**Rubber-tracked chassis for small machines**

**Who needs it**
- Builders of small carriers, drill rigs and spreaders, who buy running gear through our dealers and add their own engine, pump and body.
- Their wheeled machines sink on wet sites. They need a triangular two-track rubber-track chassis, hydraulically driven.

**Targets**
- 120 a year.
- Payload: 3,500 kg travelling, 4,000 kg at rest.
- Climbs a 30° slope with 3,500 kg, and stays parked there without oil pressure.
- Top speed at least 3 km/h.
- Ground pressure on soft soil at most 40 kPa, fully loaded.
- Ground clearance between the tracks at least 180 mm.
- At most 2,350 mm long, 1,500 mm wide, 1,050 mm high and 1,500 kg.

**Use**
- Mud, water, kerbs and loose stone. A stone carried in by a belt must not break the belt or the running gear.
- Dealers tighten and change belts on site with hand tools.

**Must fit**
- Host frame: two vertical mounting faces, 306 mm apart between plate centres. On each, a rear pair of M16 bolts 510 mm apart, 582 mm above the floor, and a front pair of M12 bolts 259 mm apart, 529 mm above the floor. The front pair starts 721 mm ahead of the rear pair.
- Host supply, per track: 55 L/min at up to 22 MPa. ISO 228 ports: G1/2 for two working lines, G1/4 for drain and pilot. No electrics.

**Cost**
- Factory cost at most €15,000.

**Our shop and suppliers**
- In house: welding, machining, grinding, sawing, profile cutting, folding, tube bending, heat treatment, blasting and painting.
- Bought in: castings of all kinds, forgings, springs, gears, mouldings, rubber goods, bearings and hydraulics.

The designer's answer:

**What the ground and the slope ask**

I size everything at the brief's limits: 4,000 kg of load on 1,500 kg of chassis. That is 54 kN, or 27 kN a track. The rollers are rigid, so on a kerb one roller can carry all 27 kN. Sprung swing links would share it better. At 3 km/h they buy little comfort, and they add pivots and bushes to every roller, so the €15,000 decides for rigid axles.

With 1,650 mm of belt in soft soil, a 400 mm belt gives 54 / (2 × 0.40 × 1.65) = 41 kPa, just too much. A 450 mm belt gives 36 kPa. I take the stock 450 × 86 × 55 belt at 890 mm gauge. Five rollers, 258 mm apart, hold its ground run. The front idler sits 38 mm high, so that on a hard floor the machine turns on 1,340 mm of belt instead of dragging all 1,650.

Climbing 30° with 3,500 kg takes 5,000 × 9.81 × 0.5 = 24.5 kN, or 12.3 kN a track. The belt pitch sets the sprocket. Its guide horns reach 64 mm inside the cord, and the drive's hub flange has a radius of 152 mm. Fifteen teeth put the horn tips at 205 − 64 = 141 mm, into the flange. Sixteen put them at 219 − 64 = 155 mm, and clear it by 3 mm. At a 219 mm radius the slope needs 2.7 kN m a side.

A bought travel drive with a 43.7/22.7 mL motor and a 54.5:1 reducer gives 5.15 kN m at 16 MPa and 7.08 kN m at 22 MPa. In second speed it gives about half of that, 2.7 kN m at 16 MPa, which leaves nothing over for rolling drag, so the slope is for first speed. Second speed, less 5% leakage, gives 42 rpm × 1.376 m = 3.5 km/h. A single displacement of 26 mL would just make 3 km/h, but gives only 3.1 kN m at 16 MPa, with little over for turning on the slope. The drive brings its own spring-closed brake.

**One side must stay open**

The belt is endless and comes off sideways, so nothing may stand outboard of it. A tower on both sides of the sprocket would be stiffer, but would trap the belt. I hang the drive on one 20 mm tower plate at the beam's inboard face. A stalled belt pulls 7,080 / 0.219 = 32 kN, 125 mm outboard of that plate. Five gussets and a rolled band round the edge stiffen it. Its stress under that 4 kN m is still to be worked out. The drive's 230 mm spigot takes the pull. Nine M14 bolts at about 64 kN each hold 9 × 64 × 0.15 × 0.153 = 13 kN m by friction.

Each side beam is 250 mm wide, in 8 mm S355. A cast beam would need large patterns for 240 pieces a year. Laser-cut and folded plate needs only programs and a jig, and tabs let the bulkheads, diaphragms and ties find their own places. Welding moves the tower, so its bore and bolt holes are cut after the beam is welded. The joined frame is not machined. That saves a large set-up and leaves the tracks' alignment to the jig.

At the rear, two 100 × 80 × 5 tubes run through the mounting plates and join the beams. If those plates carried all 39.2 kN, each of four points would take 9.8 kN at 292 mm from the track's centre: 9,800 × 292 / 39,900 = 72 MPa. The front is harder, because the tension nose slides along the beam down to z 222. The 160 × 80 × 6 arms therefore pass under it, with their tops at z 212. A torsion box ties each arm to a front tube.

**Keeping the belt tight, and letting a stone through**

In reverse the front idler is pulled back by both runs: 32.3 × (cos 7° + cos 17°) = 63 kN at a stall. If it yields, the belt jumps teeth. If it never yields, a stone breaks something. So I want a support that is solid to 63 kN and then gives 25 mm.

Two nested springs of 1,080 N/mm (G = 78,500 MPa), wound up by 58 mm, hold 63 kN and reach 90 kN at the stop. They take up (63 + 90) / 2 × 25 mm = 1.9 kJ. The outer wire then bears 8 × 67,900 × 128 / (π × 32³) = 675 MPa, which calls for hot-coiled, hardened and shot-peened spring steel.

A screw could set the tension, but the dealer would have to turn its muddy thread against the belt's pull. A grease cylinder needs only a spanner for its cover and a grease gun: 63 kN on a 63 mm plunger is 200 bar, and full recoil 290 bar. It travels 65 mm back for fitting the belt and 20 mm ahead for wear.

The idler rides in a folded hood that slides over the beam, with wear-steel keys in the beam's slots. A yoke inside the beam would need a shorter axle. With the hood outside, 10 mm yoke plates bring the gap back to the beam's 234 mm, and all fourteen wheels share one shaft, bush, seal and collar. The hood has play and rocks, so the spring block meets its push plate with a greased ball. A bolted joint would bend the rod.

**Wheels in mud**

Each wheel turns on two bronze bushes in oil, behind floating face seals. The end collars lie in 10 mm saddles inside the walls, and the M16 bolts only clamp. At full recoil a collar bears on 8 mm of its front saddle: 45,000 / (48 × 8) = 117 MPa.

Twenty roller halves a chassis, 2,400 a year, pay for a forging die. A whole roller has a channel between its treads that a die along the axis cannot release, so the halves are forged, turned and welded at the waist over a sleeve. There are only 480 front idler halves, and those are sand cast. The rear idler runs between the horns on a single flange and is cast whole, as is the sprocket.

**Hoses, assembly and service**

The four hoses of each drive drop from its valve block, pass a guarded 200 mm opening in the rear mounting plate and end at unions in a port plate between the plates.

Each beam is welded in its jig and the two are joined and painted. Rollers go in from below, rear idlers from behind and below. The tensioner slides in from the front as one unit, then the nose, then a pin through the rod that keeps the nose on. Drives, sprockets and hoses follow, and the belts and valve covers come last. To change a belt, the dealer takes off a cover with two M8 bolts, opens the grease valve and pushes the nose back.

**Check against the brief**

- Payload: to be tested. The cross tubes reach 72 MPa with all the load at the rear. With all of it at the front, the arms reach 81 MPa and the front tube, if it takes the whole moment, 5.7 kN m / 46,900 mm³ = 122 MPa. I have not worked out the frame's twist on uneven ground, which must come before the test.
- Slope: climbing is met on torque, 2.7 against 5.15 kN m a side, where the ground grips. Parking is to be tested; each brake must hold 2.7 kN m.
- Speed: met, 3.5 against 3 km/h.
- Ground pressure: met as an average, 36 against 40 kPa, once the belt has sunk 38 mm; a load off centre raises it at one end, past 40 if the whole machine's centre of gravity is over 1,650 / 6 × (40 / 36.4 − 1) = 27 mm off, so the builder's layout has to be worked out.
- Ground clearance: missed. It is 212 mm under the rear plates, but 132 mm under the two front arms, the price of passing below the nose. Before release the arms must rise by 180 − 132 = 48 mm, with a gap in each lower weld for the fifth roller's inner bolt, and the hood's inner cheek must end as much higher; its strength round the key, the torsion box, and the beam's inner wall, where the arm's top weld would come 75 − 48 = 27 mm under the key slot, then have to be worked out again.
- Size: met, about 2,100 × 1,342 × 919 mm with the nose fully forward, against 2,350 × 1,500 × 1,050.
- Mass: to be weighed. My estimates run from 1,180 to 1,325 kg.
- Stones: to be tested. Past 25 mm the nose is solid, and a bigger stone, or a grease gun pumped too far, could burst the grease cylinder and injure someone. So a relief valve opens at 320 bar, above the 290 of full recoil and below the 400 its seal is rated for. It vents into the beam, away from the dealer's window, and the belt must then be pumped tight again. The test must show that it opens fast enough for a stone.
- Mud, water and kerbs: the seals are to be tested, and a roller's shaft and welds worked out for 27 kN with shock.
- Belt service with hand tools: to be tested, with a hand hoist, as a belt weighs 185 kg.
- Host bolts and ports: met as drawn. The plates are 306 mm apart, with 18 mm holes 510 mm apart at z 582 and, 721 mm ahead, 14 mm holes 259 mm apart at z 529. Each track has two G1/2 and two G1/4 unions, and no electrics. The jig must hold the holes within their 2 mm of play.
- Cost: not costed. Rigid axles, plate beams and shared wheel parts serve it, but parts and shop hours must be added up against the €15,000 before release.

Weak spots: the preload only equals the stalled belt's pull, 63 kN, with nothing over. The springs have, by estimate, no fatigue margin at 100,000 full recoils. Both must be redesigned for more preload and less stress, with full recoil still under 320 bar. The model still has the low front arms, the lower welds without gaps and the deep inner cheek on the hood. The bulkhead behind the grease cylinder depends on its weld to the deck and needs a press test, once plate and weld are worked out. There is no carrier roller, so a slack belt can glance off the hood; it needs a rub strip there, which isn't in the model yet.

design.py (build123d, millimetres) builds the pieces and their assembly, and ends with product, the parts list, where each made piece names the folder of its shop programs. Its other words: bodies: what moves as one, the first standing still; joins: how the copies of a body hold; joints: a tree, each at 0 in the pose drawn; stops: copies that meet at the end of a range; couples: gears, screws, belts and cables; followers: pushed along until they touch; rolls: how it runs on the floor; springs: their two ends; cables: drawn only; order: each copy with the way it comes from, and how far; show: about six seconds of the product at work; along: threaded on before the wire is fixed; carries: the load of its use; yearly: how many are made in a year; spec: the ratings, loads, sizes and flows of such a product; drives: what moves each axis; tools: tool points with their payload. Part 1 of 3:

FILE: design.py
"""Triangular rubber-track chassis: two welded side beams, each with a raised hydraulic drive, five rollers and two idlers.

x runs forward from the rear idler, y to the left, z up from the floor.
"""

import math

from build123d import *


# ---------------------------------------------------------------- axes, as (x, z)
GAUGE = 890
SIDES = {"right": -1, "left": 1}
REAR_AXLE, FRONT_AXLE, DRIVE_AXLE = (0, 215), (1650, 255), (417, 662)
ROLLER_FIRST, ROLLER_STEP, ROLLER_COUNT, ROLLER_Z = 307, 258, 5, 162
ROLLER_AXLES = [(ROLLER_FIRST + k * ROLLER_STEP, ROLLER_Z) for k in range(ROLLER_COUNT)]
BEAM_AXLES = [REAR_AXLE, *ROLLER_AXLES]
TENSION_Z = 329
TENSION_BACK, TAKE_UP, RECOIL = 65, 20, 25  # travel of the nose: to fit the belt, to follow its wear, and under a stone

# ---------------------------------------------------------------- rubber track 450 x 86 x 55; heights count outward from its steel cord
TRACK_W, TRACK_PITCH, TRACK_LINKS = 450, 86, 55
RAIL, RAIL_W, RAIL_STEP, RAIL_GIVE = 24, 260, 6, 2  # the rails lie inside the cord, and give under the wheels
EDGE_IN, EDGE_OUT, CARCASS, TREAD = 15, 6, 11, 38
LUG_EDGE = [(-226, -99), (-73, -21), (32, -21), (37, -35), (73, -35), (226, 51)]  # rear edge: (across, along)
TREAD_W, LUG_DRAFT, LUG_PHASE = 406, 13, 13
RIB_STEP, RIB_GAP, RIB_DEPTH = 10, 2.6, 1.5
VENT_W, VENT_H, VENT_STEP, VENT_COUNT, VENT_PHASE = 2, 0.8, 6, 4, 43  # fine ribs from the rail's shoulder round the edge, a group to each link
SHOULDER_RIBS = (-16, 0, 16)  # and up the ends of each lug
HORN_IN, HORN_OUT, HORN_H, HORN_FOOT, HORN_TIP = 24, 50, 40, 44, 22
POCKET_MOUTH, POCKET_FLOOR, POCKET_H = 66, 30, 6  # for the sprocket's teeth, between the forged cores
REAR_BOW, FRONT_SAG = 4000, 14000  # radii of the two free runs

# ---------------------------------------------------------------- side beam
BEAM_HALF, WALL, BEND_R = 125, 8, 12
INSIDE_HALF = BEAM_HALF - WALL
EDGE_BREAK = 0.3
SKIRT_Z, DECK_Z, TOP_Z = 170, 325, 422
DECK_X, RAMP_X, RAMP_ANGLE, FOLD_X, FOLD_END, BEAM_END = -4, 557, 42, 793, 1425, 1485
RAMP_END = RAMP_X + (TOP_Z - DECK_Z) / math.tan(math.radians(RAMP_ANGLE))
FOLD_Z, LIP_Z, RELIEF = TOP_Z - WALL - BEND_R, 375, 6
TAIL = [(-48, 308, 35), (-50, 228, 40), (2, SKIRT_Z, 35)]  # the rounded rear end of the walls
CHIN = [(BEAM_END, 222, 20), (1462, 182, 20), (1425, SKIRT_Z)]
EAR_Z, EAR_TOP, EAR_BOTTOM = 131, 120, 64  # an ear under each roller bolt
AXLE_HOLE = 17.5
SADDLE_T, SADDLE_W, SADDLE_BACK, SADDLE_LEG, SADDLE_PLAY = 10, 70, 40, 14, 0.4  # a saddle inside the wall takes each axle's load off its bolt
REAR_SADDLE_AT, ROLLER_SADDLE_AT, FRONT_SADDLE_AT = 45, 90, 180  # the way in which each wheel is pressed into its saddles
TAB_PLAY = 0.2  # a side; the plates of the frame plug together by tabs and slots
WING_HALF, WING_X = 160, (150, 780)  # the deck reaches inboard, under the tower
DECK_SLOT_W, DECK_SLOT_X = 88, 186
WINDOW_AT, WINDOW_W, WINDOW_H = (794, 325), 62, 92
COVER_W, COVER_H, COVER_R, COVER_T, COVER_SCREWS = 90, 168, 32, 3, 128
TIE_T, TIE_Z, TIE_TAB, TIE_GAPS = 6, (182, 238), (195, 225), (2, 3)  # plates between the rollers
TIE_X = [ROLLER_FIRST + (gap + 0.5) * ROLLER_STEP for gap in TIE_GAPS]
DIAPHRAGM_Z, DIAPHRAGM_TAB, DIAPHRAGM_HOLE, TUBE_PILOT = 195, (248, 306), 70, 6  # behind the cross tubes
BULKHEAD_X, BULKHEAD_T, BULKHEAD_Z, BULKHEAD_TAB = 765, 25, 270, (358, 394)  # front face

# ---------------------------------------------------------------- tower
TOWER_T, TOWER_R, TOWER_DROP, TOWER_FOOT = 20, 175, 25, (160, 765)
TOWER_TABS, GUSSET_TAB = ((300, 360), (430, 490)), (25, 55)  # through the deck
BAND_T, BAND_W, BAND_PROUD, BAND_SHORT = 5, 30, 14, 30  # the band round the tower's edge stands proud inboard
SPIGOT_D, TOWER_PCD, M14_CLEAR = 230, 306, 15.5
TOWER_BOLTS = (175, 205, 220, 245, 270, 295, 320, 335, 5)  # angles
GUSSET_T, GUSSET_FOOT, GUSSET_TOE = 10, 76, 10
GUSSET_FIRST, GUSSET_STEP, GUSSET_COUNT, GUSSET_H = 250, 137, 3, 158
GUSSET_X = [GUSSET_FIRST + k * GUSSET_STEP for k in range(GUSSET_COUNT)]
SHORT_GUSSET_H, TOP_GUSSET_X, LEAN_GUSSET_X, LEAN = 100, 679, 752, 32

# ---------------------------------------------------------------- mounts for the host, and cross members
MOUNT_Y, MOUNT_T = 153, 12
REAR_MOUNT_X, REAR_MOUNT_Z, REAR_MOUNT_HOLE, REAR_MOUNT_INSET = (92, 720), (212, 608), 18, (59, 26)
REAR_MOUNT_HOLES = [(x + way * REAR_MOUNT_INSET[0], REAR_MOUNT_Z[1] - REAR_MOUNT_INSET[1], REAR_MOUNT_HOLE) for x, way in zip(REAR_MOUNT_X, (1, -1))]
HOSE_WAY_AT, HOSE_WAY_D, DRIVER_WAY = (DRIVE_AXLE[0], 470), 200, 32
REAR_MOUNT_WINDOWS = [(232, 412, 100), (590, 412, 100)]
FRONT_MOUNT_X, FRONT_MOUNT_Z, FRONT_MOUNT_CHAMFER = (1258, 1697), (212, 550), 45
FRONT_MOUNT_STEP = (1626, 300)  # below and ahead of it a straight socket reaches the front idler's inner bolt
FRONT_MOUNT_HOLES = [(1382, 529, 14), (1641, 529, 14), (1510, 415, 150), (1284, 300, 12), (1390, 262, 10), (1412, 262, 10)]
TUBE_W, TUBE_H, TUBE_WALL, TUBE_R, TUBE_PLAY = 100, 80, 5, 10, 0.8
CROSS_X, CROSS_Z = (236, 648), DECK_Z - WALL - TUBE_H / 2
DIAPHRAGM_X = [x + way * (TUBE_W / 2 - TUBE_WALL - TAB_PLAY - WALL / 2) for x, way in zip(CROSS_X, (-1, 1))]
FRONT_CROSS_AT, FRONT_TUBE = (1560, 266), (120, 80, 5, 10)  # width, height, wall and corner radius
ARM_X, ARM_W, ARM_H, ARM_WALL, ARM_R = 1355, 160, 80, 6, 12  # it hangs no lower than the ears, clear of a belt that a kerb bends up
ARM_Z = FRONT_MOUNT_Z[0] - ARM_H / 2
BOX_X, BOX_W, BOX_H, BOX_T, BOX_R = (1276, 1622), 100, 100, 6, 8  # a torsion box joins each arm to the front tube
BOX_RIBS = (1296, 1424, 1612)
INNER_Y = GAUGE / 2 - BEAM_HALF
CROSS_L, FRONT_CROSS_L, ARM_L = 2 * INNER_Y, 2 * MOUNT_Y - MOUNT_T, INNER_Y - MOUNT_Y + 3 * MOUNT_T / 2
PORT_X, PORT_TOP, PORT_ARCH = 660, 515, (180, 65)  # port plate

# ---------------------------------------------------------------- sliding nose
SLIDE_PLAY, KEY_PLAY, WELD_GAP = 2, 1, 0.25  # each a side
HOOD_IN, HOOD_UNDER = BEAM_HALF + SLIDE_PLAY, TOP_Z + SLIDE_PLAY
HOOD_X, HOOD_END, HOOD_Z = 1165, 1510, 222
HOOD_FOLD_Z = HOOD_UNDER - BEND_R
HOOD_ARCH = [(1558, HOOD_Z), (1512, 298, 8), (1474, 300, 8), (1474, HOOD_Z)]
HOOD_NOTCH_X, HOOD_NOTCH_W = 1400, 130
FORK_T = 12
FORK = [(1538, 386, 15), (1570, 406, 20), (1706, 340, 25), (1696, 232, 30), (1640, 212, 30), (1580, 212, 15)]
KEY_X, KEY_Z, KEY_H, KEY_T, KEY_SUNK = (1265, 1452), 320, 64, 20, 4
KEY_IN = HOOD_IN + WALL - KEY_SUNK - KEY_T
SLOT_END, SLOT_R, SLOT_TOP = KEY_X[0] - TENSION_BACK - 10, 16, KEY_Z + KEY_H / 2 + KEY_PLAY
GUIDE_X, GUIDE_T, GUIDE_Z, GUIDE_TIP, GUIDE_JAW_END = 1110, 20, 266, 25, 1320  # a forked plate stiffens both jaws of the slot
YOKE = [(1444, 303), (1578, 303, 12), (1594, HOOD_Z, 8), (1676, HOOD_Z, 20), (1684, 294, 20), (1590, 349, 30), (1444, 349)]  # inside each cheek, from the key to the axle
YOKE_T = HOOD_IN - INSIDE_HALF
PUSH_T, PUSH_Z, PUSH_TOP, PUSH_TONGUE, PUSH_HOLE, PUSH_CONE, M12_CLEAR = 30, 272, 405, (40, 252), 68, 5, 13.5

# ---------------------------------------------------------------- tensioner
CYLINDER_D, BORE_D, CYLINDER_FLOOR = 95, 75, 32
TENON_D, TENON_FLATS, TENON_L, TENON_PLAY, TENON_THREAD, TENON_DRILL = 48, 26, 24, 0.3, 20, 26  # it stands in the bulkhead and turns the valve to the window
VALVE_AT, VALVE_SEAT, PASSAGE_D, PASSAGE_END = 20, 44, 16, 12  # from the cylinder's foot, and from its axis
VALVE_SEAT_D, VALVE_THREAD = 24, 16
GLAND_THREAD, GLAND_NECK, GLAND_L, GLAND_FLATS, GLAND_FLATS_L = (80, 2), 24, 50, 85, 10
GLAND_RING_AT, GLAND_RING_BORE, MOUTH_D, MOUTH_L, RELIEF_W = 17, 76, 81, 10, 5
BACKUP_T, BACKUP_SLIT, BACKUP_SLANT = 1.4, 0.4, 30  # a back-up ring on the O-ring's dry side closes the gap to the cylinder's mouth
SEAL_ROD, GLAND_BORE, GUIDE_BUSH = 63, 63.3, (68, 20)  # the bush's outside and length
ROD_SEAL, ROD_SEAL_GROOVE, WIPER, WIPER_GROOVE, WIPER_MOUTH = (78, 10), (27, 38), (71, 7), (43, 48), 67  # each seal's outside and height; its groove along the gland
PLUNGER_D, PLUNGER_L, PLUNGER_HOLLOW = 62.9, 152, (40, 85)  # before its chrome
HEAD_D, HEAD_L, HEAD_FLATS = 74.8, 14, 70  # the head stops on the floor and on the gland; grease passes its flats
STUD_THREAD, STUD_IN, STUD_TAP, STUD_DRILL = (30, 2), 32, 38, 46
ROD_D, ROD_FLATS, ROD_FLATS_AT, NECK_D, NECK_PLAY = 48, 41, (85, 115), 40, 0.8
NUT_THREAD, NUT_FLATS, NUT_H = (36, 3), 55, 36
SEAT_D, SEAT_T, SEAT_PLAY, PILOT_D, PILOT_L = 150, 20, 0.2, 94, 15
PRELOAD, SPRING_FITTED = 58, 305
OUTER_SPRING, INNER_SPRING = (160, 32, 6, SPRING_FITTED), (90, 18, 10.5, SPRING_FITTED - 2 * PILOT_L)  # outside, wire, active coils, fitted length
BLOCK_T, BALL_R, BALL_L, BALL_GAP = 14, 52, 9, 3  # the nose rocks in its guides about the block's greased ball, and leaves the rod straight
PIN_D, PIN_L, PIN_WALL, PIN_TAPER, PIN_SLOT, PIN_AHEAD = 8, 90, 1.5, 1.8, 1, 12  # ahead of the nut, it keeps the nose on the rod while the belt is off
GLAND_AT = CYLINDER_FLOOR + TENSION_BACK + TAKE_UP + HEAD_L
CYLINDER_L = GLAND_AT + GLAND_NECK
PLUNGER_X = BULKHEAD_X + CYLINDER_FLOOR + TENSION_BACK
SEAT_X = PLUNGER_X + PLUNGER_L
BLOCK_X = SEAT_X + SEAT_T + SPRING_FITTED
BALL_X = BLOCK_X + BLOCK_T
PUSH_X = BALL_X + BALL_GAP
ROD_X, NUT_X = SEAT_X - STUD_IN, BALL_X + BALL_L
ROD_L = NUT_X + PRELOAD + NUT_H - ROD_X  # the thread is long enough for the nut to wind the springs up, and to let them down

# ---------------------------------------------------------------- wheels; lengths count from the track's centre plane
ROLLER_R, FRONT_IDLER_R, REAR_IDLER_R = 100, 155, 153
RIM_IN, RIM_OUT, RIM_EDGE, DISH_EDGE, ROOT = 54, 102, 3, 1, 0.6
HUB_R, HUB_END, WAIST_R, WAIST_L, WELD_BEVEL = 46, 86, 36, 38, (6, 4)
SLEEVE_D, SLEEVE_BORE, SLEEVE_IN, SLEEVE_PLAY = 57, 51, 10, 0.05  # centres two halves, and backs the weld through their whole wall
BUSH_D, BUSH_L, BUSH_FLANGE_D, CHAMBER_D, CHAMBER_L = 52, 32, 56, 55, 28
OIL_GROOVE_W, OIL_GROOVE_DEEP = 4, 1.5
SEAL_D, SEAL_BORE, SEAL_DEPTH, SEAL_GAP = 76, 58, 10, 1
JOURNAL_D, JOURNAL_PLAY, THRUST_PLAY, END_D = 40, 0.16, 0.4, 35  # pressing a bush in takes 0.06 off the journal's play
PRESS, BUSH_PRESS = 0.05, 0.08  # ground steel in ground steel, and turned bronze in ground steel
AXLE_PLAY = 0.5  # a side, to lift the wheel in; the bolts then draw the walls onto the shaft
SHAFT_HALF = INSIDE_HALF - AXLE_PLAY
COLLAR_NOSE_D, COLLAR_BACK, COLLAR_END = 48, INSIDE_HALF - SADDLE_T - 1.5, SHAFT_HALF - 0.5  # the collar's nose lies in the saddle
SEAL_FLOOR = HUB_END - SEAL_DEPTH
SHOULDER = HUB_END + SEAL_GAP + SEAL_DEPTH
BUSH_FLANGE_T = SHOULDER - SEAL_FLOOR - THRUST_PLAY  # the flange reaches through the seal and takes the side thrust to the collar
ORING_AT, ORING_BORE, ORING_CORD, ORING_GROOVE = 106, 30, 3, 4.15
AXLE_THREAD, AXLE_DRILL, PLUG_THREAD, OIL_BORE, OIL_BORE_END, OIL_HOLE_AT, OIL_HOLE_D = 28, 34, 48, 10.5, 17, 21, 5
FLANGE_HALF, DRUM_R, DRUM_END = 20, 88, 58  # the rear idler's flange runs between the horns, and its raw drums 14 under the deck

# ---------------------------------------------------------------- sprocket and travel drive; lengths count outboard from the centre plane
TEETH, TIP_R, ROOT_R, SCALLOP_R, TOOTH_HALF = 16, 222, 194, 34, 19
PITCH_R = TEETH * TRACK_PITCH / (2 * math.pi)
WEB_R, WEB_HALF = 168, 9
BARREL_D, SPROCKET_PCD, SPROCKET_BOLTS, SPROCKET_BOLT_AT = 240, 275, 9, 3
DRIVE_FLANGE_R, DRIVE_FLANGE_T, HUB_FLANGE_R, HUB_FLANGE_T = 170, 22, 152, 24
CASE_BACK, SPINDLE_R, SPINDLE_END, PARTING, CASE_R = -150, 75, 20, -81, 122
HUB_FRONT, LID_T, LID_PCD, LID_SCREWS, LID_SCREW_AT = 126, 14, 222, 12, 4
OIL_PLUG_R, OIL_PLUG_AT = 85, (124, 220, 304)
MAIN_BEARING, MAIN_BEARING_AT = (150, 190, 20), (-62, -17)
FACE_SEAL_R, FACE_SEAL_L = (96, 112), 16
MODULE, PRESSURE_ANGLE, BACKLASH, RING_TEETH = 2.25, 25, 0.16, 86
SUNS, PLANET_COUNTS, PLANET_PINS = (10, 18), (3, 4), (24, 36)  # first stage, second stage
PLANETS = tuple((RING_TEETH - sun) // 2 for sun in SUNS)
ORBITS = tuple(MODULE * (sun + planet) / 2 for sun, planet in zip(SUNS, PLANETS))
STAGE_AT, STAGE_W = (84, 22), (24, 40)
CARRIER_RATIO = -RING_TEETH / SUNS[1]
MOTOR_RATIO = CARRIER_RATIO - RING_TEETH / SUNS[0] * (1 - CARRIER_RATIO)
MOTOR_SHAFT_D, QUILL_D, MOTOR_BEARING, MOTOR_BEARING_AT = 30, 16, (30, 62, 16), (-168, -22)
ROTOR_R, ROTOR_AT, MOTOR_ROOM_R = 48, (-144, -84), 56
PISTONS, PISTON_D, PISTON_L, PISTON_R, SWASH_AT, SWASH_ANGLE = 9, 17, 55, 33, -55, 18
BRAKE_R, BRAKE_AT, DISC_T, DISC_STEP, DISC_PAIRS = 74, -100, 2.4, 2.5, 3
VALVE_BLOCK, VALVE_BLOCK_Y, VALVE_COVER_T = (140, 114, 64), 29, 20
PORT_BAR, SPOOL_AT, TOP_PLUGS = (176, 24, 38), -188, (-44, 0, 44)  # the ports stand a spanner's jaw apart, above the rear mount's edge
PORT_AT, BLOCK_SCREW_R, BLOCK_SCREWS = -202, 94, (-140, -90, -40, 62, 118)
# Hose lines: size, place along the valve block, and on the port plate the y of the right and the left one, and their z
LINES = {"A": ("G1/2", -70, (-25, 72), 428), "B": ("G1/2", -20, (-72, 25), 428), "drain": ("G1/4", 28, (-45, 88), 478), "pilot": ("G1/4", 70, (-88, 45), 478)}
BSP = {"G1/2": (20.955, 1.814, 27, 21), "G1/4": (13.157, 1.337, 19, 13)}  # ISO 228 thread, pitch, hexagon, hose
PORT_SEALS = {"G1/2": (21.54, 28.58, 2.49, 24.07, 0.37), "G1/4": (13.74, 20.57, 2.03, 16.2, 0.3)}  # bonded seals: bore, outside, thickness, bore of the steel, free lip
STUD_L, HEX_L, NUT_L, FERRULE_L, HOSE_BEND = 14, 8, 18, 32, 90  # compact two-wire hose

# ---------------------------------------------------------------- standard parts: across flats and head height; bore, outside and thickness
BOLT_HEADS = {8: (13, 5.3), 12: (18, 7.5), 14: (21, 8.8), 16: (24, 10)}
WASHERS = {8: (8.7, 16.6, 2.5), 12: (13, 25.4, 3.4), 14: (15.2, 23, 3.4), 16: (17, 30.7, 3.4)}  # DIN 25201 wedge-lock pairs

FROM_BASE = (Align.CENTER, Align.CENTER, Align.MIN)
FROM_TOP = (Align.CENTER, Align.CENTER, Align.MAX)


# ================================================================ sketches
def outline(corners, plane=Plane.XY):
    """A face through corners (u, v) or (u, v, radius)."""
    with BuildSketch(plane) as face:
        with BuildLine():
            Polyline(*[c[:2] for c in corners], close=True)
        make_face()
        for u, v, radius in (c for c in corners if len(c) > 2):
            fillet(face.vertices().sort_by_distance((u, v, 0))[0], radius)
    return face.sketch


def half_section(corners):
    """The same with corners (radius, z), to revolve about Z."""
    return outline(corners, Plane.XZ)


def ring(inner, outer, z0, z1):
    return half_section([(inner, z0), (outer, z0), (outer, z1), (inner, z1)])


def polar(radius, angle, centre=(0, 0)):
    return centre[0] + radius * math.cos(math.radians(angle)), centre[1] + radius * math.sin(math.radians(angle))


def bearing_to(a, b):
    return math.degrees(math.atan2(b[1] - a[1], b[0] - a[0]))


# ================================================================ rubber track
def track_path():
    """The cord's way round the wheels, clockwise: (start, heading, radius, length) for each span. A straight has no radius, a sag a negative one."""
    rear, drive, front = (REAR_AXLE, REAR_IDLER_R + RAIL), (DRIVE_AXLE, PITCH_R), (FRONT_AXLE, FRONT_IDLER_R + RAIL)

    def bow(a, b, radius):
        apart, to_a, to_b = math.dist(a[0], b[0]), radius - a[1], radius - b[1]
        swing = math.degrees(math.acos((apart**2 + to_a**2 - to_b**2) / (2 * apart * to_a)))
        return polar(to_a, bearing_to(a[0], b[0]) - swing, a[0]), radius

    def touch(a, b):
        """Where the belt leaves circle a for circle b, as the angle of its outward normal."""
        return bearing_to(a[0], b[0]) + math.degrees(math.acos(max(-1, min(1, round((a[1] - b[1]) / math.dist(a[0], b[0]), 9)))))

    circles = [rear, bow(rear, drive, REAR_BOW), drive, bow(drive, front, -FRONT_SAG), front, (ROLLER_AXLES[-1], ROLLER_R + RAIL)]
    spans = []
    for before, here, after in zip(circles[-1:] + circles, circles, circles[1:] + circles[:1]):
        (centre, radius), arrive, leave = here, touch(before, here), touch(here, after)
        turn = (arrive - leave) % 360 if radius > 0 else -((leave - arrive) % 360)
        spans.append((polar(radius, arrive, centre), arrive - 90, radius, math.radians(turn) * radius))
        start, end = polar(radius, leave, centre), polar(after[1], leave, after[0])
        if math.dist(start, end) > 1:
            spans.append((start, leave - 90, None, math.dist(start, end)))
    return spans


PATH = track_path()
TRACK_L = sum(span[3] for span in PATH)
LINK = TRACK_L / TRACK_LINKS
FIRST_POCKET = PATH[0][3] + PATH[1][3] + math.radians(PATH[2][1]) * PITCH_R  # over the sprocket's top tooth


def on_track(run):
    """The plane at a distance along the cord: x along the belt, y across it, z outward."""
    run %= TRACK_L
    for start, heading, radius, length in PATH:
        if run <= length + 1e-6:
            break
        run -= length
    turn = math.degrees(run / radius) if radius else 0
    chord = 2 * radius * math.sin(math.radians(turn / 2)) if radius else run
    x, z = polar(chord, heading - turn / 2, start)
    dx, dz = polar(1, heading - turn)
    return Plane((x, 0, z), x_dir=(dx, 0, dz), z_dir=(-dz, 0, dx))


def belt_band(corners):
    """A section (across, outward) carried all round the cord."""
    sections, run = [], 0
    with BuildPart() as band:
        for _, _, radius, length in PATH:
            at = on_track(run)
            section = outline(corners, Plane(at.origin, x_dir=at.y_dir, z_dir=at.x_dir))
            if radius:
                revolve(section, Axis(at.origin - at.z_dir * radius, (0, math.copysign(1, radius), 0)), math.degrees(length / abs(radius)))
            else:
                extrude(section, length, dir=at.x_dir)
            run += length
    return band.part


def lug_edges(across):
    """Rear and front edge of a lug. The front edge is the rear edge turned half round."""
    def rear_edge(across):
        (a, u), (b, v) = next(pair for pair in zip(LUG_EDGE, LUG_EDGE[1:]) if across <= pair[1][0])
        return u + (v - u) * (across - a) / (b - a)

    return rear_edge(across), -rear_edge(-across)


def lug_blank(run):
    """One zigzag lug, wrapped on the cord and taller than the tread."""
    sections, lean = [], math.tan(math.radians(LUG_DRAFT))
    for across in (-226, -150, -73, -37, -32, 32, 37, 73, 150, 226):
        rear, front = lug_edges(across)
        at = on_track(run + (rear + front) / 2)
        corners = [(way * ((front - rear) / 2 + (TREAD - high) * lean), -across, high) for way, high in ((-1, -6), (1, -6), (1, TREAD + 8), (-1, TREAD + 8))]
        sections.append(Wire.make_polygon([at.from_local_coords(c) for c in corners]))
    return Solid.make_loft(sections, ruled=True)


def wedge(foot, tip, low, high):
    """A block that tapers from foot to tip, each (length, y0, y1)."""
    return Solid.make_loft([Wire.make_polygon([(-l / 2, a, z), (l / 2, a, z), (l / 2, b, z), (-l / 2, b, z)]) for (l, a, b), z in ((foot, low), (tip, high))], ruled=True)


def vent_rib(corners):
    """A fine rib across the belt, through corners (across, outward)."""
    return Solid.extrude(outline(corners, Plane.YZ.offset(-VENT_W / 2)).face(), (VENT_W, 0, 0))


def make_track():
    edge, rail, tread = TRACK_W / 2, RAIL_W / 2, TREAD_W / 2
    inside = [(rail, -RAIL - RAIL_GIVE, 8), (rail + 2 * RAIL_STEP, RAIL_STEP - RAIL), (edge, -EDGE_IN), (edge, EDGE_OUT), (edge - 12, CARCASS)]
    carcass = [*inside, *[(-c[0], *c[1:]) for c in reversed(inside)]]
    grooves = [RIB_STEP * k for k in range(1 - int(tread // RIB_STEP), int(tread // RIB_STEP))]
    ribs = [corner for y in grooves for corner in ((y - RIB_GAP / 2, TREAD), (y, TREAD - RIB_DEPTH), (y + RIB_GAP / 2, TREAD))]
    ribbed = belt_band([(1 - edge, 3), (-tread, TREAD), *ribs, (tread, TREAD), (edge - 1, 3)])
    links = [FIRST_POCKET + k * LINK for k in range(TRACK_LINKS)]
    horn = wedge((HORN_FOOT, HORN_IN, HORN_OUT), (HORN_TIP, HORN_IN + 3, HORN_OUT - 8), 4 - RAIL, -RAIL - HORN_H)
    pocket = wedge((POCKET_MOUTH + 6, 1 - HORN_IN, HORN_IN - 1), (POCKET_FLOOR, 1 - HORN_IN, HORN_IN - 1), -RAIL - 5, POCKET_H)
    middle = TRACK_L - PATH[-1][3] / 2  # of the ground run
    flat_lug = on_track(middle).location.inverse() * (ribbed & lug_blank(middle)).solid()
    lugs = []
    for run in (link + LUG_PHASE for link in links):
        bend = on_track(run - TRACK_PITCH).x_dir.get_angle(on_track(run + TRACK_PITCH).x_dir)
        lugs.append((ribbed & lug_blank(run)).solid() if bend > 3 else on_track(run).location * flat_lug)
    foot, top = rail + 2 * RAIL_STEP, -RAIL - RAIL_GIVE  # of the rail's shoulder
    edge_rib = vent_rib([(rail, top + 1), (rail + 2, top + 0.3), (foot, RAIL_STEP - RAIL - VENT_H), (edge + VENT_H, -EDGE_IN - VENT_H), (edge + VENT_H, EDGE_OUT - 1), (edge - 3, EDGE_OUT - 1), (foot, -EDGE_IN)])
    lug_rib = vent_rib([(edge - 6, CARCASS - 3), (edge - 6 + 2 * VENT_H, CARCASS), (tread + 2 * VENT_H + 0.4, TREAD - 1.5), (tread - 2, TREAD - 3)])
    lug_end = sum(lug_edges((tread + edge) / 2)) / 2
    with BuildPart() as track:
        add(belt_band(carcass))
        add([on_track(run).location * pocket for run in links], mode=Mode.SUBTRACT)
        add([on_track(run + LINK / 2).location * Rot(0, 0, turn) * horn for run in links for turn in (0, 180)])
        add(lugs)
        add([*[on_track(run + VENT_PHASE + (k - (VENT_COUNT - 1) / 2) * VENT_STEP).location * Rot(0, 0, turn) * edge_rib for run in links for k in range(VENT_COUNT) for turn in (0, 180)],
             *[on_track(run + LUG_PHASE - way * lug_end + along).location * Rot(0, 0, 90 - 90 * way) * lug_rib for run in links for along in SHOULDER_RIBS for way in (-1, 1)]])
    return track.part


# ================================================================ frame: plates lie in XY, drawn in the chassis' x and z
def plate(face, thickness, holes=()):
    """A flat plate about its middle plane, with round holes (u, v, diameter)."""
    with BuildPart() as part:
        extrude(face, thickness / 2, both=True)
        for u, v, d in holes:
            with Locations((u, v)):
                Hole(d / 2)
    return part.part


def slot(u, v):
    """The slot for a tab that reaches from u[0] to u[1] and from v[0] to v[1]."""
    return Pos(sum(u) / 2, sum(v) / 2) * outline([(a * ((u[1] - u[0]) / 2 + TAB_PLAY), b * ((v[1] - v[0]) / 2 + TAB_PLAY)) for a, b in ((-1, -1), (1, -1), (1, 1), (-1, 1))])


def about(middle, width):
    return middle - width / 2, middle + width / 2


def web(bottom, top, tab, proud=0):
    """A plate across the beam, with a tab through the inner wall."""
    tip = BEAM_HALF + proud
    return outline([(-INSIDE_HALF, bottom), (INSIDE_HALF, bottom), (INSIDE_HALF, tab[0]), (tip, tab[0], 2), (tip, tab[1], 2), (INSIDE_HALF, tab[1]), (INSIDE_HALF, top), (-INSIDE_HALF, top)])


def deck_line(under):
    """Foot and head of the ramp on the deck's upper face, or on a face that lies so far under it."""
    shift = under * math.tan(math.radians(RAMP_ANGLE / 2))
    return [(RAMP_X + shift, DECK_Z - under, BEND_R + under), (RAMP_END + shift, TOP_Z - under, BEND_R + WALL - under)]


def ears(axles):
    """The lower edge of a wall, from front to rear."""
    return [c for x, _ in reversed(axles) for c in ((x + EAR_TOP / 2, SKIRT_Z, 6), (x + EAR_BOTTOM / 2, EAR_Z, 10), (x - EAR_BOTTOM / 2, EAR_Z, 10), (x - EAR_TOP / 2, SKIRT_Z, 6))]


def key_slot():
    """The front end of a wall, downward: the open slot in which the nose's key slides."""
    bottom = 2 * KEY_Z - SLOT_TOP
    return [(BEAM_END, FOLD_Z - RELIEF, 8), (BEAM_END, SLOT_TOP, 6), (SLOT_END, SLOT_TOP, SLOT_R), (SLOT_END, bottom, SLOT_R), (BEAM_END, bottom, 6)]


def outer_wall():
    top = TOP_Z - WALL
    relief = [(FOLD_X - RELIEF, top), (FOLD_X - RELIEF, FOLD_Z - RELIEF / 2, 2), (FOLD_X, FOLD_Z - RELIEF / 2, 2), (FOLD_X, FOLD_Z), (FOLD_END, FOLD_Z), (FOLD_END, FOLD_Z - RELIEF, 3)]
    with BuildSketch() as wall:
        add(outline([(DECK_X, DECK_Z - WALL), *deck_line(WALL), *relief, *key_slot(), *CHIN, *ears(ROLLER_AXLES), *reversed(TAIL)]))
        with Locations(*BEAM_AXLES):
            Circle(AXLE_HOLE / 2, mode=Mode.SUBTRACT)
        with Locations(WINDOW_AT):
            RectangleRounded(WINDOW_W, WINDOW_H, 5, mode=Mode.SUBTRACT)
    return wall.sketch


def channel(half, top, right_z, left_z):
    """The section of a folded plate, open below, on YZ."""
    outer, inner, under = BEND_R + WALL, half - WALL, top - WALL
    return outline([(-half, right_z), (-half, top, outer), (half, top, outer), (half, left_z), (inner, left_z), (inner, under, BEND_R), (-inner, under, BEND_R), (-inner, right_z)], Plane.YZ)


def cut_rim(folded):
    """The edges where the outline and the windows of a folded plate meet its two sides; round holes lie under washers."""
    sides = folded.faces().filter_by(lambda face: 2 * face.area > WALL * sum(edge.length for edge in face.edges()))
    edges = [edge for face in sides for wire in face.wires() if len(wire.edges()) > 1 for edge in wire.edges()]
    return [edge for edge in edges if sum(map(edge.is_same, edges)) == 1]


COVER_HOLES = [(WINDOW_AT[0], WINDOW_AT[1] + way * COVER_SCREWS / 2) for way in (-1, 1)]


def make_right_beam_shell():
    """Outer wall and top in one folded plate; the inner wall is butt-welded under its lip, and the seam is ground flush for the hood."""
    with BuildPart() as shell:
        extrude(Plane.XZ.offset(INSIDE_HALF) * outer_wall(), WALL)
        extrude(Pos(X=FOLD_X) * channel(BEAM_HALF, TOP_Z, FOLD_Z, LIP_Z), FOLD_END - FOLD_X)
        chamfer(cut_rim(shell.part), EDGE_BREAK)
        with Locations(*[Plane.XZ.offset(BEAM_HALF).location * Pos(hole) for hole in COVER_HOLES]):
            Hole(4, WALL)  # M8
    return shell.part


def make_left_beam_shell():
    return mirror(make_right_beam_shell(), Plane.XZ)


TENON_BOLT = (BULKHEAD_X - BULKHEAD_T / 2, TENSION_Z)


def make_inner_wall():
    top, arm = TOP_Z - WALL, ARM_X - ARM_W / 2
    lip = [(FOLD_X, top), (FOLD_X, LIP_Z), (FOLD_END, LIP_Z), (FOLD_END, FOLD_Z - RELIEF)]
    arm_ear = [CHIN[0], (arm + ARM_W + 12, EAR_Z, 12), (arm - 15, EAR_Z, 12), (arm - 60, SKIRT_Z, 40)]  # carries the mount arm
    tabs = [(about(BULKHEAD_X - BULKHEAD_T / 2, BULKHEAD_T), BULKHEAD_TAB), *[(about(x, WALL), DIAPHRAGM_TAB) for x in DIAPHRAGM_X], *[(about(x, TIE_T), TIE_TAB) for x in TIE_X]]
    with BuildSketch() as face:
        add(outline([(DECK_X, DECK_Z - WALL), *deck_line(WALL), *lip, *key_slot(), *arm_ear, *ears(ROLLER_AXLES[:-1]), *reversed(TAIL)]))
        add([slot(*tab) for tab in tabs], mode=Mode.SUBTRACT)
    return plate(face.sketch, WALL, [*[(x, z, AXLE_HOLE) for x, z in BEAM_AXLES], (*TENON_BOLT, M12_CLEAR)])


def deck_plan(longer=0):
    """The right deck from above; in the flat, what lies ahead of the ramp moves forward by so much."""
    front, wing = FOLD_X + longer, WING_X[1] + longer
    with BuildSketch() as plan:
        add(outline([(DECK_X, -BEAM_HALF), (front, -BEAM_HALF), (front, BEAM_HALF), (wing, WING_HALF, 10), (WING_X[0], WING_HALF, 60), (DECK_X, BEAM_HALF)]))
        with Locations((DECK_X, 0)):
            SlotOverall(2 * (DECK_SLOT_X - DECK_X), DECK_SLOT_W, mode=Mode.SUBTRACT)  # for the rear idler's flange
        add([slot(tab, (BEAM_HALF, BEAM_HALF + TOWER_T)) for tab in TOWER_TABS], mode=Mode.SUBTRACT)
        add([slot(about(x, GUSSET_T), (BEAM_HALF - GUSSET_TAB[1], BEAM_HALF - GUSSET_TAB[0])) for x in GUSSET_X], mode=Mode.SUBTRACT)
    return plan.sketch


def make_right_deck():
    side = [(DECK_X, DECK_Z), *deck_line(0), (FOLD_X, TOP_Z), (FOLD_X, TOP_Z - WALL), *reversed(deck_line(WALL)), (DECK_X, DECK_Z - WALL)]
    with BuildPart() as deck:
        extrude(outline(side, Plane.XZ), WING_HALF + 1, both=True)
        extrude(deck_plan(), TOP_Z + 1, mode=Mode.INTERSECT)
        chamfer(cut_rim(deck.part), EDGE_BREAK)
    return deck.part


def make_left_deck():
    return mirror(make_right_deck(), Plane.XZ)


TOWER_HOLES = [polar(TOWER_PCD / 2, angle, DRIVE_AXLE) for angle in TOWER_BOLTS]


TOWER_CENTRE, TOWER_FEET = (DRIVE_AXLE[0], DRIVE_AXLE[1] - TOWER_DROP), ((TOWER_FOOT[0], DECK_Z), (TOWER_FOOT[1], TOP_Z))
CROWN_ENDS = [(bearing_to(TOWER_CENTRE, foot) + way * math.degrees(math.acos(TOWER_R / math.dist(TOWER_CENTRE, foot)))) % 360 for foot, way in zip(TOWER_FEET, (-1, 1))]
BAND_LEGS = [math.dist(foot, polar(TOWER_R, angle, TOWER_CENTRE)) - BAND_SHORT for foot, angle in zip(TOWER_FEET, CROWN_ENDS)]


def tab_below(u, v):
    """The corners of a tab that hangs through the deck from the height v."""
    return [(u[0], v), (u[0], v - WALL, 2), (u[1], v - WALL, 2), (u[1], v)]


def tower_outline():
    tabs = [corner for tab in TOWER_TABS for corner in tab_below(tab, DECK_Z)]
    with BuildSketch() as face:
        add(outline([TOWER_FEET[0], *tabs, *deck_line(0), TOWER_FEET[1], *[polar(TOWER_R, angle, TOWER_CENTRE) for angle in reversed(CROWN_ENDS)]]))
        with Locations(TOWER_CENTRE):
            Circle(TOWER_R)
    return face.sketch


def make_tower_band():
    """A strip rolled about the origin to the tower's crown, with a straight leg down each flank."""
    rear, front = CROWN_ENDS
    with BuildPart() as band:
        revolve(Rot(Z=front) * ring(TOWER_R, TOWER_R + BAND_T, -BAND_W / 2, BAND_W / 2), Axis.Z, rear - front)
        for angle, leg, way in zip(CROWN_ENDS, BAND_LEGS, (90, -90)):
            extrude(Rot(Z=angle) * ring(TOWER_R, TOWER_R + BAND_T, -BAND_W / 2, BAND_W / 2), leg, dir=(*polar(1, angle + way), 0))
    return band.part


def make_tower():
    with BuildPart() as tower:
        extrude(tower_outline(), TOWER_T / 2, both=True)
        with Locations(DRIVE_AXLE):
            Hole(SPIGOT_D / 2)  # H8, for the drive's spigot; it is cut, with the bolt holes, once the beam is welded
        chamfer(tower.edges().filter_by(GeomType.CIRCLE).filter_by(lambda e: abs(e.radius - SPIGOT_D / 2) < 0.1), 1)
        with Locations(*TOWER_HOLES):
            Hole(M14_CLEAR / 2)
    return tower.part


def gusset(height, tab=()):
    return plate(outline([(0, 0), *tab, (GUSSET_FOOT, 0), (GUSSET_FOOT, GUSSET_TOE), (GUSSET_TOE, height), (0, height)]), GUSSET_T)


def make_deck_gusset():
    return gusset(GUSSET_H, tab_below(GUSSET_TAB, 0))


def make_short_gusset():
    return gusset(SHORT_GUSSET_H)


def make_tie_plate():
    return plate(web(*TIE_Z, TIE_TAB), TIE_T)


def make_diaphragm():
    """Its tab stands proud of the inner wall, and pilots the cross tube."""
    top = DECK_Z - WALL
    return plate(web(DIAPHRAGM_Z, top, DIAPHRAGM_TAB, TUBE_PILOT), WALL, [(way * INSIDE_HALF / 2.5, (DIAPHRAGM_Z + top) / 2, DIAPHRAGM_HOLE) for way in (-1, 1)])


def make_axle_saddle():
    """The wheel's collar enters by the flared mouth, and is pressed along x."""
    half, seat = SADDLE_W / 2, (COLLAR_NOSE_D + SADDLE_PLAY) / 2
    side = [(SADDLE_BACK, half, 20), (-SADDLE_LEG, half, 2), (-SADDLE_LEG, seat + 3), (8 - SADDLE_LEG, seat), (0, seat)]
    with BuildSketch() as face:
        add(outline(both_sides(side)))
        Circle(seat, mode=Mode.SUBTRACT)
    return plate(face.sketch, SADDLE_T)


def make_guide_fork():
    bottom = 2 * KEY_Z - SLOT_TOP
    upper = [(GUIDE_X, FOLD_Z, 4), (KEY_X[0], FOLD_Z), (FOLD_END, SLOT_TOP + GUIDE_TIP, 6), (FOLD_END, SLOT_TOP, 6)]
    lower = [(GUIDE_JAW_END, bottom, 6), (GUIDE_JAW_END, GUIDE_Z, 6), (GUIDE_X, GUIDE_Z, 4)]
    return plate(outline([*upper, (SLOT_END, SLOT_TOP, SLOT_R), (SLOT_END, bottom, SLOT_R), *lower, (SLOT_END - GUIDE_T, KEY_Z, 30)]), GUIDE_T)


def tenon_outline(play):
    with BuildSketch() as face:
        Circle(TENON_D / 2 + play)
        Rectangle(2 * TENON_D, TENON_FLATS + 2 * play, mode=Mode.INTERSECT)
    return face.sketch


def bulkhead_blank():
    with BuildSketch() as face:
        add(web(BULKHEAD_Z, TOP_Z - WALL, BULKHEAD_TAB))
        add(Pos(0, TENSION_Z) * tenon_outline(TENON_PLAY), mode=Mode.SUBTRACT)
    return plate(face.sketch, BULKHEAD_T)


def make_bulkhead():
    """A bolt goes in through its edge, from inboard, and keeps the cylinder's tenon in."""
    with BuildPart() as bulkhead:
        add(bulkhead_blank())
        with Locations(Plane.YZ.offset(INSIDE_HALF).location * Pos(TENSION_Z, 0)):
            Hole(M12_CLEAR / 2, INSIDE_HALF)
    return bulkhead.part


def hollow_section(width, height, wall, radius, length):
    with BuildPart() as tube:
        with BuildSketch():
            RectangleRounded(width, height, radius)
            RectangleRounded(width - 2 * wall, height - 2 * wall, radius - wall, mode=Mode.SUBTRACT)
        extrude(amount=length / 2, both=True)
    return tube.part


def make_cross_tube():
    return hollow_section(TUBE_W, TUBE_H, TUBE_WALL, TUBE_R, CROSS_L)


def make_front_tube():
    return hollow_section(*FRONT_TUBE, FRONT_CROSS_L)


def make_mount_arm():
    return hollow_section(ARM_W, ARM_H, ARM_WALL, ARM_R, ARM_L)


def make_torsion_box():
    """A folded channel along x; the front mount closes it."""
    h, outer = BOX_H / 2, BOX_R + BOX_T
    section = [(0, h), (BOX_W, h, outer), (BOX_W, -h, outer), (0, -h), (0, BOX_T - h), (BOX_W - BOX_T, BOX_T - h, BOX_R), (BOX_W - BOX_T, h - BOX_T, BOX_R), (0, h - BOX_T)]
    with BuildPart() as box:
        extrude(outline(section, Plane.YZ), (BOX_X[1] - BOX_X[0]) / 2, both=True)
    return box.part


def make_box_rib():
    """Its cut corners clear the bends, and drain the box."""
    w, h, cut = BOX_W - BOX_T, BOX_H / 2 - BOX_T, BOX_R
    return plate(outline([(0, -h), (w - cut, -h), (w, cut - h), (w, h - cut), (w - cut, h), (0, h)]), BOX_T)


def make_rear_mount():
    (x0, x1), (z0, z1) = REAR_MOUNT_X, REAR_MOUNT_Z
    arch = [(CROSS_X[1] - 72, z0, 15), (CROSS_X[1] - 85, DECK_Z + 10, 40), (CROSS_X[0] + 85, DECK_Z + 10, 40), (CROSS_X[0] + 72, z0, 15)]
    with BuildSketch() as face:
        add(outline([(x0, z1, 3), (x1, z1, 3), (x1, z0, 15), *arch, (CROSS_X[0] - 72, z0, 15), (x0, DECK_Z, 40)]))
        with Locations(*[(x, CROSS_Z - TUBE_PLAY / 2) for x in CROSS_X]):  # it rests on top of the cross tubes
            RectangleRounded(TUBE_W + TUBE_PLAY, TUBE_H + TUBE_PLAY, TUBE_R, mode=Mode.SUBTRACT)
        for low, high in ((2, 1), (6, 7)):  # a socket reaches the drive's bolts through these slots and the hose way
            SlotCenterPoint(TOWER_HOLES[high], TOWER_HOLES[low], DRIVER_WAY, mode=Mode.SUBTRACT)
    return plate(face.sketch, MOUNT_T, [*REAR_MOUNT_HOLES, (*HOSE_WAY_AT, HOSE_WAY_D), *REAR_MOUNT_WINDOWS])


def make_front_mount():
    (x0, x1), (z0, z1), cut = FRONT_MOUNT_X, FRONT_MOUNT_Z, FRONT_MOUNT_CHAMFER
    step = [(x1, FRONT_MOUNT_STEP[1], 15), (*FRONT_MOUNT_STEP, 15), (FRONT_MOUNT_STEP[0], z0, 3)]
    return plate(outline([(x0, z0, 5), (x0, z1 - cut, 30), (x0 + cut, z1, 30), (x1, z1, 3), *step]), MOUNT_T, FRONT_MOUNT_HOLES)


def make_port_plate():
    half, foot = MOUNT_Y - MOUNT_T / 2, CROSS_Z + TUBE_H / 2
    holes = [(y, z, math.ceil(BSP[size][0] + 0.5)) for size, _, pair, z in LINES.values() for y in pair]
    side = [(PORT_ARCH[0] / 2, foot + PORT_ARCH[1], 30), (PORT_ARCH[0] / 2, foot), (half, foot), (half, PORT_TOP)]  # mud washes out through the arch
    return plate(outline([*side, *[(-c[0], *c[1:]) for c in reversed(side)]]), WALL, holes)


def make_access_cover():
    with BuildSketch() as face:
        RectangleRounded(COVER_W, COVER_H, COVER_R)
    return plate(face.sketch, COVER_T, [(0, way * COVER_SCREWS / 2, 9) for way in (-1, 1)])


# ================================================================ sliding nose
def key_outline(gap):
    (x0, x1), half = KEY_X, KEY_H / 2 + gap
    with BuildSketch() as face:
        add(outline([(x0, KEY_Z - half, 8), (x1 - KEY_H / 2, KEY_Z - half), (x1 - KEY_H / 2, KEY_Z + half), (x0, KEY_Z + half, 8)]))
        with Locations((x1 - KEY_H / 2, KEY_Z)):
            Circle(half)
    return face.sketch


def hood_cheek():
    tongue = [(HOOD_END, HOOD_FOLD_Z - 4), (FORK[1][0], HOOD_FOLD_Z - 4, FORK[1][2]), FORK[2], (FORK[3][0], HOOD_Z, FORK[3][2] + 10)]
    with BuildSketch() as cheek:
        add(outline([(HOOD_X, HOOD_Z, 8), (HOOD_X, HOOD_FOLD_Z), (HOOD_END, HOOD_FOLD_Z), *tongue, *HOOD_ARCH]))
        add(key_outline(WELD_GAP), mode=Mode.SUBTRACT)
        with Locations(FRONT_AXLE):
            Circle(AXLE_HOLE / 2, mode=Mode.SUBTRACT)
    return cheek.sketch


def hood_notch():
    """Room for the horns of the belt."""
    with BuildSketch() as notch:
        with Locations((HOOD_END, 0)):
            SlotOverall(2 * (HOOD_END - HOOD_NOTCH_X), HOOD_NOTCH_W)
    return notch.sketch


def make_nose_hood():
    with BuildPart() as hood:
        extrude(Pos(X=HOOD_X) * channel(HOOD_IN + WALL, HOOD_UNDER + WALL, HOOD_FOLD_Z, HOOD_FOLD_Z), HOOD_END - HOOD_X)
        extrude(hood_notch(), HOOD_UNDER + 2 * WALL, mode=Mode.SUBTRACT)
        for offset in (HOOD_IN, -HOOD_IN - WALL):
            extrude(Plane.XZ.offset(offset) * hood_cheek(), WALL)
        chamfer(cut_rim(hood.part), EDGE_BREAK)
    return hood.part


def make_fork_plate():
    return plate(outline(FORK), FORK_T, [(*FRONT_AXLE, AXLE_HOLE)])


def make_guide_key():
    return plate(key_outline(0), KEY_T)

def make_yoke_plate():
    with BuildSketch() as face:
        add(outline(YOKE))
        add(key_outline(0), mode=Mode.SUBTRACT)
        fillet(face.vertices().filter_by_position(Axis.X, KEY_X[0], KEY_X[1]), 2)
    return plate(face.sketch, YOKE_T, [(*FRONT_AXLE, AXLE_HOLE)])


def push_plate_blank(hole):
    """It is welded between the keys, and passes under the beam's top and between the guide forks."""
    ear, neck, (tongue, tip) = KEY_H / 2 - 3, INSIDE_HALF - GUIDE_T - 4, PUSH_TONGUE  # the tongue passes between the rollers' treads
    side = [(tongue - 12, tip, 10), (tongue + 8, PUSH_Z, 10), (neck, PUSH_Z, 10), (neck, KEY_Z - ear, 3), (KEY_IN, KEY_Z - ear), (KEY_IN, KEY_Z + ear), (neck, KEY_Z + ear, 3), (neck - 25, PUSH_TOP, 15)]
    return plate(outline([*side, *[(-c[0], *c[1:]) for c in reversed(side)]]), PUSH_T, [(0, TENSION_Z, hole)])


def make_push_plate():
    with BuildPart() as push_plate:
        add(push_plate_blank(PUSH_HOLE))
        chamfer(push_plate.faces().sort_by(Axis.Z)[0].inner_wires()[0].edges(), PUSH_CONE)  # the seat of the block's ball, left bare
    return push_plate.part


# ================================================================ tensioner: each piece runs along z, which points forward
def flats(across, z0, z1, turn=0):
    """What is milled away to leave two flats that face along y."""
    return [Rot(Z=turn) * Pos(0, way * (across / 2 + 15), (z0 + z1) / 2) * Solid.make_box(120, 30, z1 - z0, Plane((-60, -15, (z0 - z1) / 2))) for way in (-1, 1)]


def cylinder_outside():
    r, tenon = CYLINDER_D / 2, TENON_D / 2
    return [(tenon - 3, -TENON_L), (tenon, 4 - TENON_L), (tenon, 0), (r - 1, 0), (r, 1), (r, CYLINDER_L - 1), (r - 1, CYLINDER_L)]


def cylinder_inside(thread):
    """From the mouth: the seat of the O-ring, the gland's thread at this radius, and the bore."""
    mouth, seat, end = MOUTH_D / 2, CYLINDER_L - MOUTH_L, GLAND_AT - 1 - RELIEF_W
    return [(mouth + 0.7, CYLINDER_L), (mouth, CYLINDER_L - 2), (mouth, seat), (thread, seat - mouth + thread), (thread, end), (BORE_D / 2 + 0.5, end), (BORE_D / 2, end - 0.5), (BORE_D / 2, CYLINDER_FLOOR)]


def make_grease_cylinder():
    passage = [(PASSAGE_D / 2, CYLINDER_FLOOR), (PASSAGE_D / 2, PASSAGE_END), (0, PASSAGE_END - PASSAGE_D / 2 * math.tan(math.radians(20)))]
    with BuildPart() as cylinder:
        revolve(half_section([(0, -TENON_L), *cylinder_outside(), *cylinder_inside(GLAND_THREAD[0] / 2), *passage]), Axis.Z)
        revolve(ring(0, MOUTH_D / 2, GLAND_AT - 1 - RELIEF_W, GLAND_AT - 1), Axis.Z, mode=Mode.SUBTRACT)  # the thread's relief
        add(flats(TENON_FLATS, -TENON_L, 0), mode=Mode.SUBTRACT)
        with Locations(Pos(-TENON_D / 2, 0, -BULKHEAD_T / 2) * Rot(0, -90, 0)):
            Hole(6, TENON_THREAD)  # M12
            Hole(5.1, TENON_DRILL)
        with Locations(*[Rot(Z=turn) * Plane.YZ.offset(VALVE_SEAT).location * Pos(0, VALVE_AT) for turn in (0, 180)]):  # the grease valve, and the relief valve opposite
            Cylinder(VALVE_SEAT_D / 2, CYLINDER_D, align=FROM_BASE, mode=Mode.SUBTRACT)  # seat of the valve's seal
            Hole(7, VALVE_THREAD)  # M14 x 1.5
            Hole(6.25, VALVE_SEAT)
    return cylinder.part


def gland_outside():
    thread, land, r = GLAND_THREAD[0] / 2, MOUTH_D / 2 - 0.05, CYLINDER_D / 2
    return [(thread - 1.5, 0), (thread, 1.5), (thread, GLAND_RING_AT), (land, GLAND_RING_AT), (land, GLAND_NECK), (r - 1, GLAND_NECK), (r, GLAND_NECK + 1), (r, GLAND_L - 1), (r - 1, GLAND_L)]


def gland_inside():
    bush, length = GUIDE_BUSH[0] / 2, GUIDE_BUSH[1]
    return [(bush + 0.3, 0), (bush, 1), (bush, length), (GLAND_BORE / 2, length), (GLAND_BORE / 2, GLAND_L)]


BACKUP_AT = GLAND_RING_AT + ORING_GROOVE / 2
GLAND_RING_GROOVE = (BACKUP_AT - ORING_GROOVE, BACKUP_AT + BACKUP_T)
GLAND_GROOVES = [(ROD_SEAL[0], *ROD_SEAL_GROOVE), (WIPER[0], *WIPER_GROOVE), (WIPER_MOUTH, WIPER_GROOVE[1], GLAND_L)]


def make_gland():
    """Screwed into the cylinder. From the grease outward it holds the guide bush, the rod seal and the wiper."""
    with BuildPart() as gland:
        revolve(half_section([*gland_outside(), *reversed(gland_inside())]), Axis.Z)
        revolve(ring(GLAND_RING_BORE / 2, MOUTH_D, *GLAND_RING_GROOVE), Axis.Z, mode=Mode.SUBTRACT)
        for d, start, end in GLAND_GROOVES:
            revolve(ring(0, d / 2, start, end), Axis.Z, mode=Mode.SUBTRACT)
        add(flats(GLAND_FLATS, GLAND_L - GLAND_FLATS_L, GLAND_L), mode=Mode.SUBTRACT)
    return gland.part


def plunger_outside():
    r, head = PLUNGER_D / 2, HEAD_D / 2
    return [(head - 2, 0), (head, 2), (head, HEAD_L - 0.5), (head - 0.5, HEAD_L), (r, HEAD_L), (r, PLUNGER_L - 6), (r - 2, PLUNGER_L)]


def make_plunger():
    with BuildPart() as plunger:
        revolve(half_section([(0, 0), *plunger_outside(), (0, PLUNGER_L)]), Axis.Z)
        revolve(ring(0, PLUNGER_HOLLOW[0] / 2, 0, PLUNGER_HOLLOW[1]), Axis.Z, mode=Mode.SUBTRACT)
        add(flats(HEAD_FLATS, 0, HEAD_L), mode=Mode.SUBTRACT)
        with Locations((0, 0, PLUNGER_L)):
            Hole(STUD_THREAD[0] / 2, STUD_TAP)  # M30 x 2
            Hole((STUD_THREAD[0] - STUD_THREAD[1]) / 2, STUD_DRILL)
    return plunger.part


SHANK_AT, NECK_AT, NUT_AT_ROD = STUD_IN + SEAT_T + PILOT_L, BLOCK_X - PILOT_L - RECOIL - ROD_X, NUT_X - ROD_X
PIN_AT = NUT_AT_ROD + NUT_H + PIN_AHEAD
ROD_RELIEFS = [(STUD_THREAD[0] - 1.5 * STUD_THREAD[1], STUD_IN + 1), (NUT_THREAD[0] - 1.5 * NUT_THREAD[1], NUT_AT_ROD)]  # diameter and start


def rod_outside():
    """The stud that clamps the seat to the plunger; the shank, whose shoulder ends the recoil; the neck for the block; the nut's thread."""
    stud, shank, neck, thread = STUD_THREAD[0] / 2, ROD_D / 2, NECK_D / 2, NUT_THREAD[0] / 2
    return [(stud - 1.5, 0), (stud, 1.5), (stud, SHANK_AT, ROOT), (shank - 0.5, SHANK_AT), (shank, SHANK_AT + 0.5), (shank, NECK_AT - 0.5), (shank - 0.5, NECK_AT), (neck, NECK_AT, ROOT),
            (neck, NUT_AT_ROD - 2), (neck - 0.7, NUT_AT_ROD), (thread, NUT_AT_ROD), (thread, ROD_L - 2), (thread - 2, ROD_L)]


def make_tension_rod():
    with BuildPart() as rod:
        revolve(half_section([(0, 0), *rod_outside(), (0, ROD_L)]), Axis.Z)
        for d, start in ROD_RELIEFS:
            revolve(ring(d / 2, ROD_D, start, start + RELIEF_W), Axis.Z, mode=Mode.SUBTRACT)
        add(flats(ROD_FLATS, *ROD_FLATS_AT), mode=Mode.SUBTRACT)
        with Locations(Pos(Z=PIN_AT) * Rot(90, 0, 0)):
            Hole(PIN_D / 2)  # H12, for the spring pin
    return rod.part


def seat_outside(thickness):
    """From the back: the face for the outer spring, its pilot, and the face for the inner one."""
    r, pilot, end = SEAT_D / 2, PILOT_D / 2, thickness + PILOT_L
    return [(r - 1, 0), (r, 1), (r, thickness - 1), (r - 1, thickness), (pilot, thickness), (pilot, end - 2), (pilot - 2, end)]


def plain_bore(d, start, end, edge):
    return [(d / 2 + edge, start), (d / 2, start + edge), (d / 2, end - edge), (d / 2 + edge, end)]


SEAT_BORE = plain_bore(STUD_THREAD[0] + SEAT_PLAY, 0, SEAT_T + PILOT_L, 1)
BLOCK_BORE = plain_bore(NECK_D + NECK_PLAY, -BALL_L, BLOCK_T + PILOT_L, 0.5)
BALL_CENTRE = BALL_R / math.sin(math.radians(45)) - PUSH_HOLE / 2 - PUSH_CONE - BALL_GAP


def make_spring_seat():
    with BuildPart() as seat:
        revolve(half_section([*seat_outside(SEAT_T), *reversed(SEAT_BORE)]), Axis.Z)
    return seat.part


def coil(outside, wire, _, length):
    with BuildPart() as spring:
        revolve(ring(outside / 2 - wire, outside / 2, 0, length), Axis.Z)
    return spring.part


def make_recoil_spring():
    return coil(*OUTER_SPRING)


def make_inner_spring():
    return coil(*INNER_SPRING)


def make_spring_block():
    """It faces the seat, so its z points back; its ball lies in the push plate's cone."""
    end = BLOCK_T + PILOT_L
    with BuildPart() as block:
        with BuildSketch(Plane.XZ):
            with Locations((0, BALL_CENTRE)):
                Circle(BALL_R)
            Rectangle(BALL_R, BALL_L, align=(Align.MIN, Align.MAX), mode=Mode.INTERSECT)
        revolve(axis=Axis.Z)
        revolve(half_section([(0, 0), *seat_outside(BLOCK_T), (0, end)]), Axis.Z)
        revolve(half_section([(0, -BALL_L), *BLOCK_BORE, (0, end)]), Axis.Z, mode=Mode.SUBTRACT)
    return block.part


# ================================================================ wheels: each turns about z, with z = 0 on the track's centre plane
def hub_bore():
    """From the hub's end face inward: the seat of the face seal, then that of the bush."""
    seal, bush = SEAL_D / 2, BUSH_D / 2
    return [(seal + 1, HUB_END), (seal, HUB_END - 1), (seal, SEAL_FLOOR, ROOT), (bush + 0.5, SEAL_FLOOR), (bush, SEAL_FLOOR - 0.5)]


def weld_end():
    """The oil room, the sleeve's seat, and the bevelled face at which two halves are welded."""
    room, seat, (deep, wide) = CHAMBER_D / 2, SLEEVE_D / 2, WELD_BEVEL
    return [(BUSH_D / 2, CHAMBER_L + 2), (room, CHAMBER_L), (room, SLEEVE_IN), (seat, SLEEVE_IN), (seat, 0), (WAIST_R - deep, 0), (WAIST_R, wide), (WAIST_R, WAIST_L, 4)]


def sleeve_outside():
    r, end = (SLEEVE_D - SLEEVE_PLAY) / 2, SLEEVE_IN - 0.2
    return [(r - 0.5, -end), (r, 1.5 - end), (r, end - 1.5), (r - 0.5, end)]


def make_weld_sleeve():
    outside = sleeve_outside()
    with BuildPart() as sleeve:
        revolve(half_section([*outside, (SLEEVE_BORE / 2, outside[-1][1]), (SLEEVE_BORE / 2, outside[0][1])]), Axis.Z)
    return sleeve.part


def tread(radius):
    return [(radius, RIM_IN), (radius, RIM_OUT - RIM_EDGE), (radius - RIM_EDGE, RIM_OUT)]
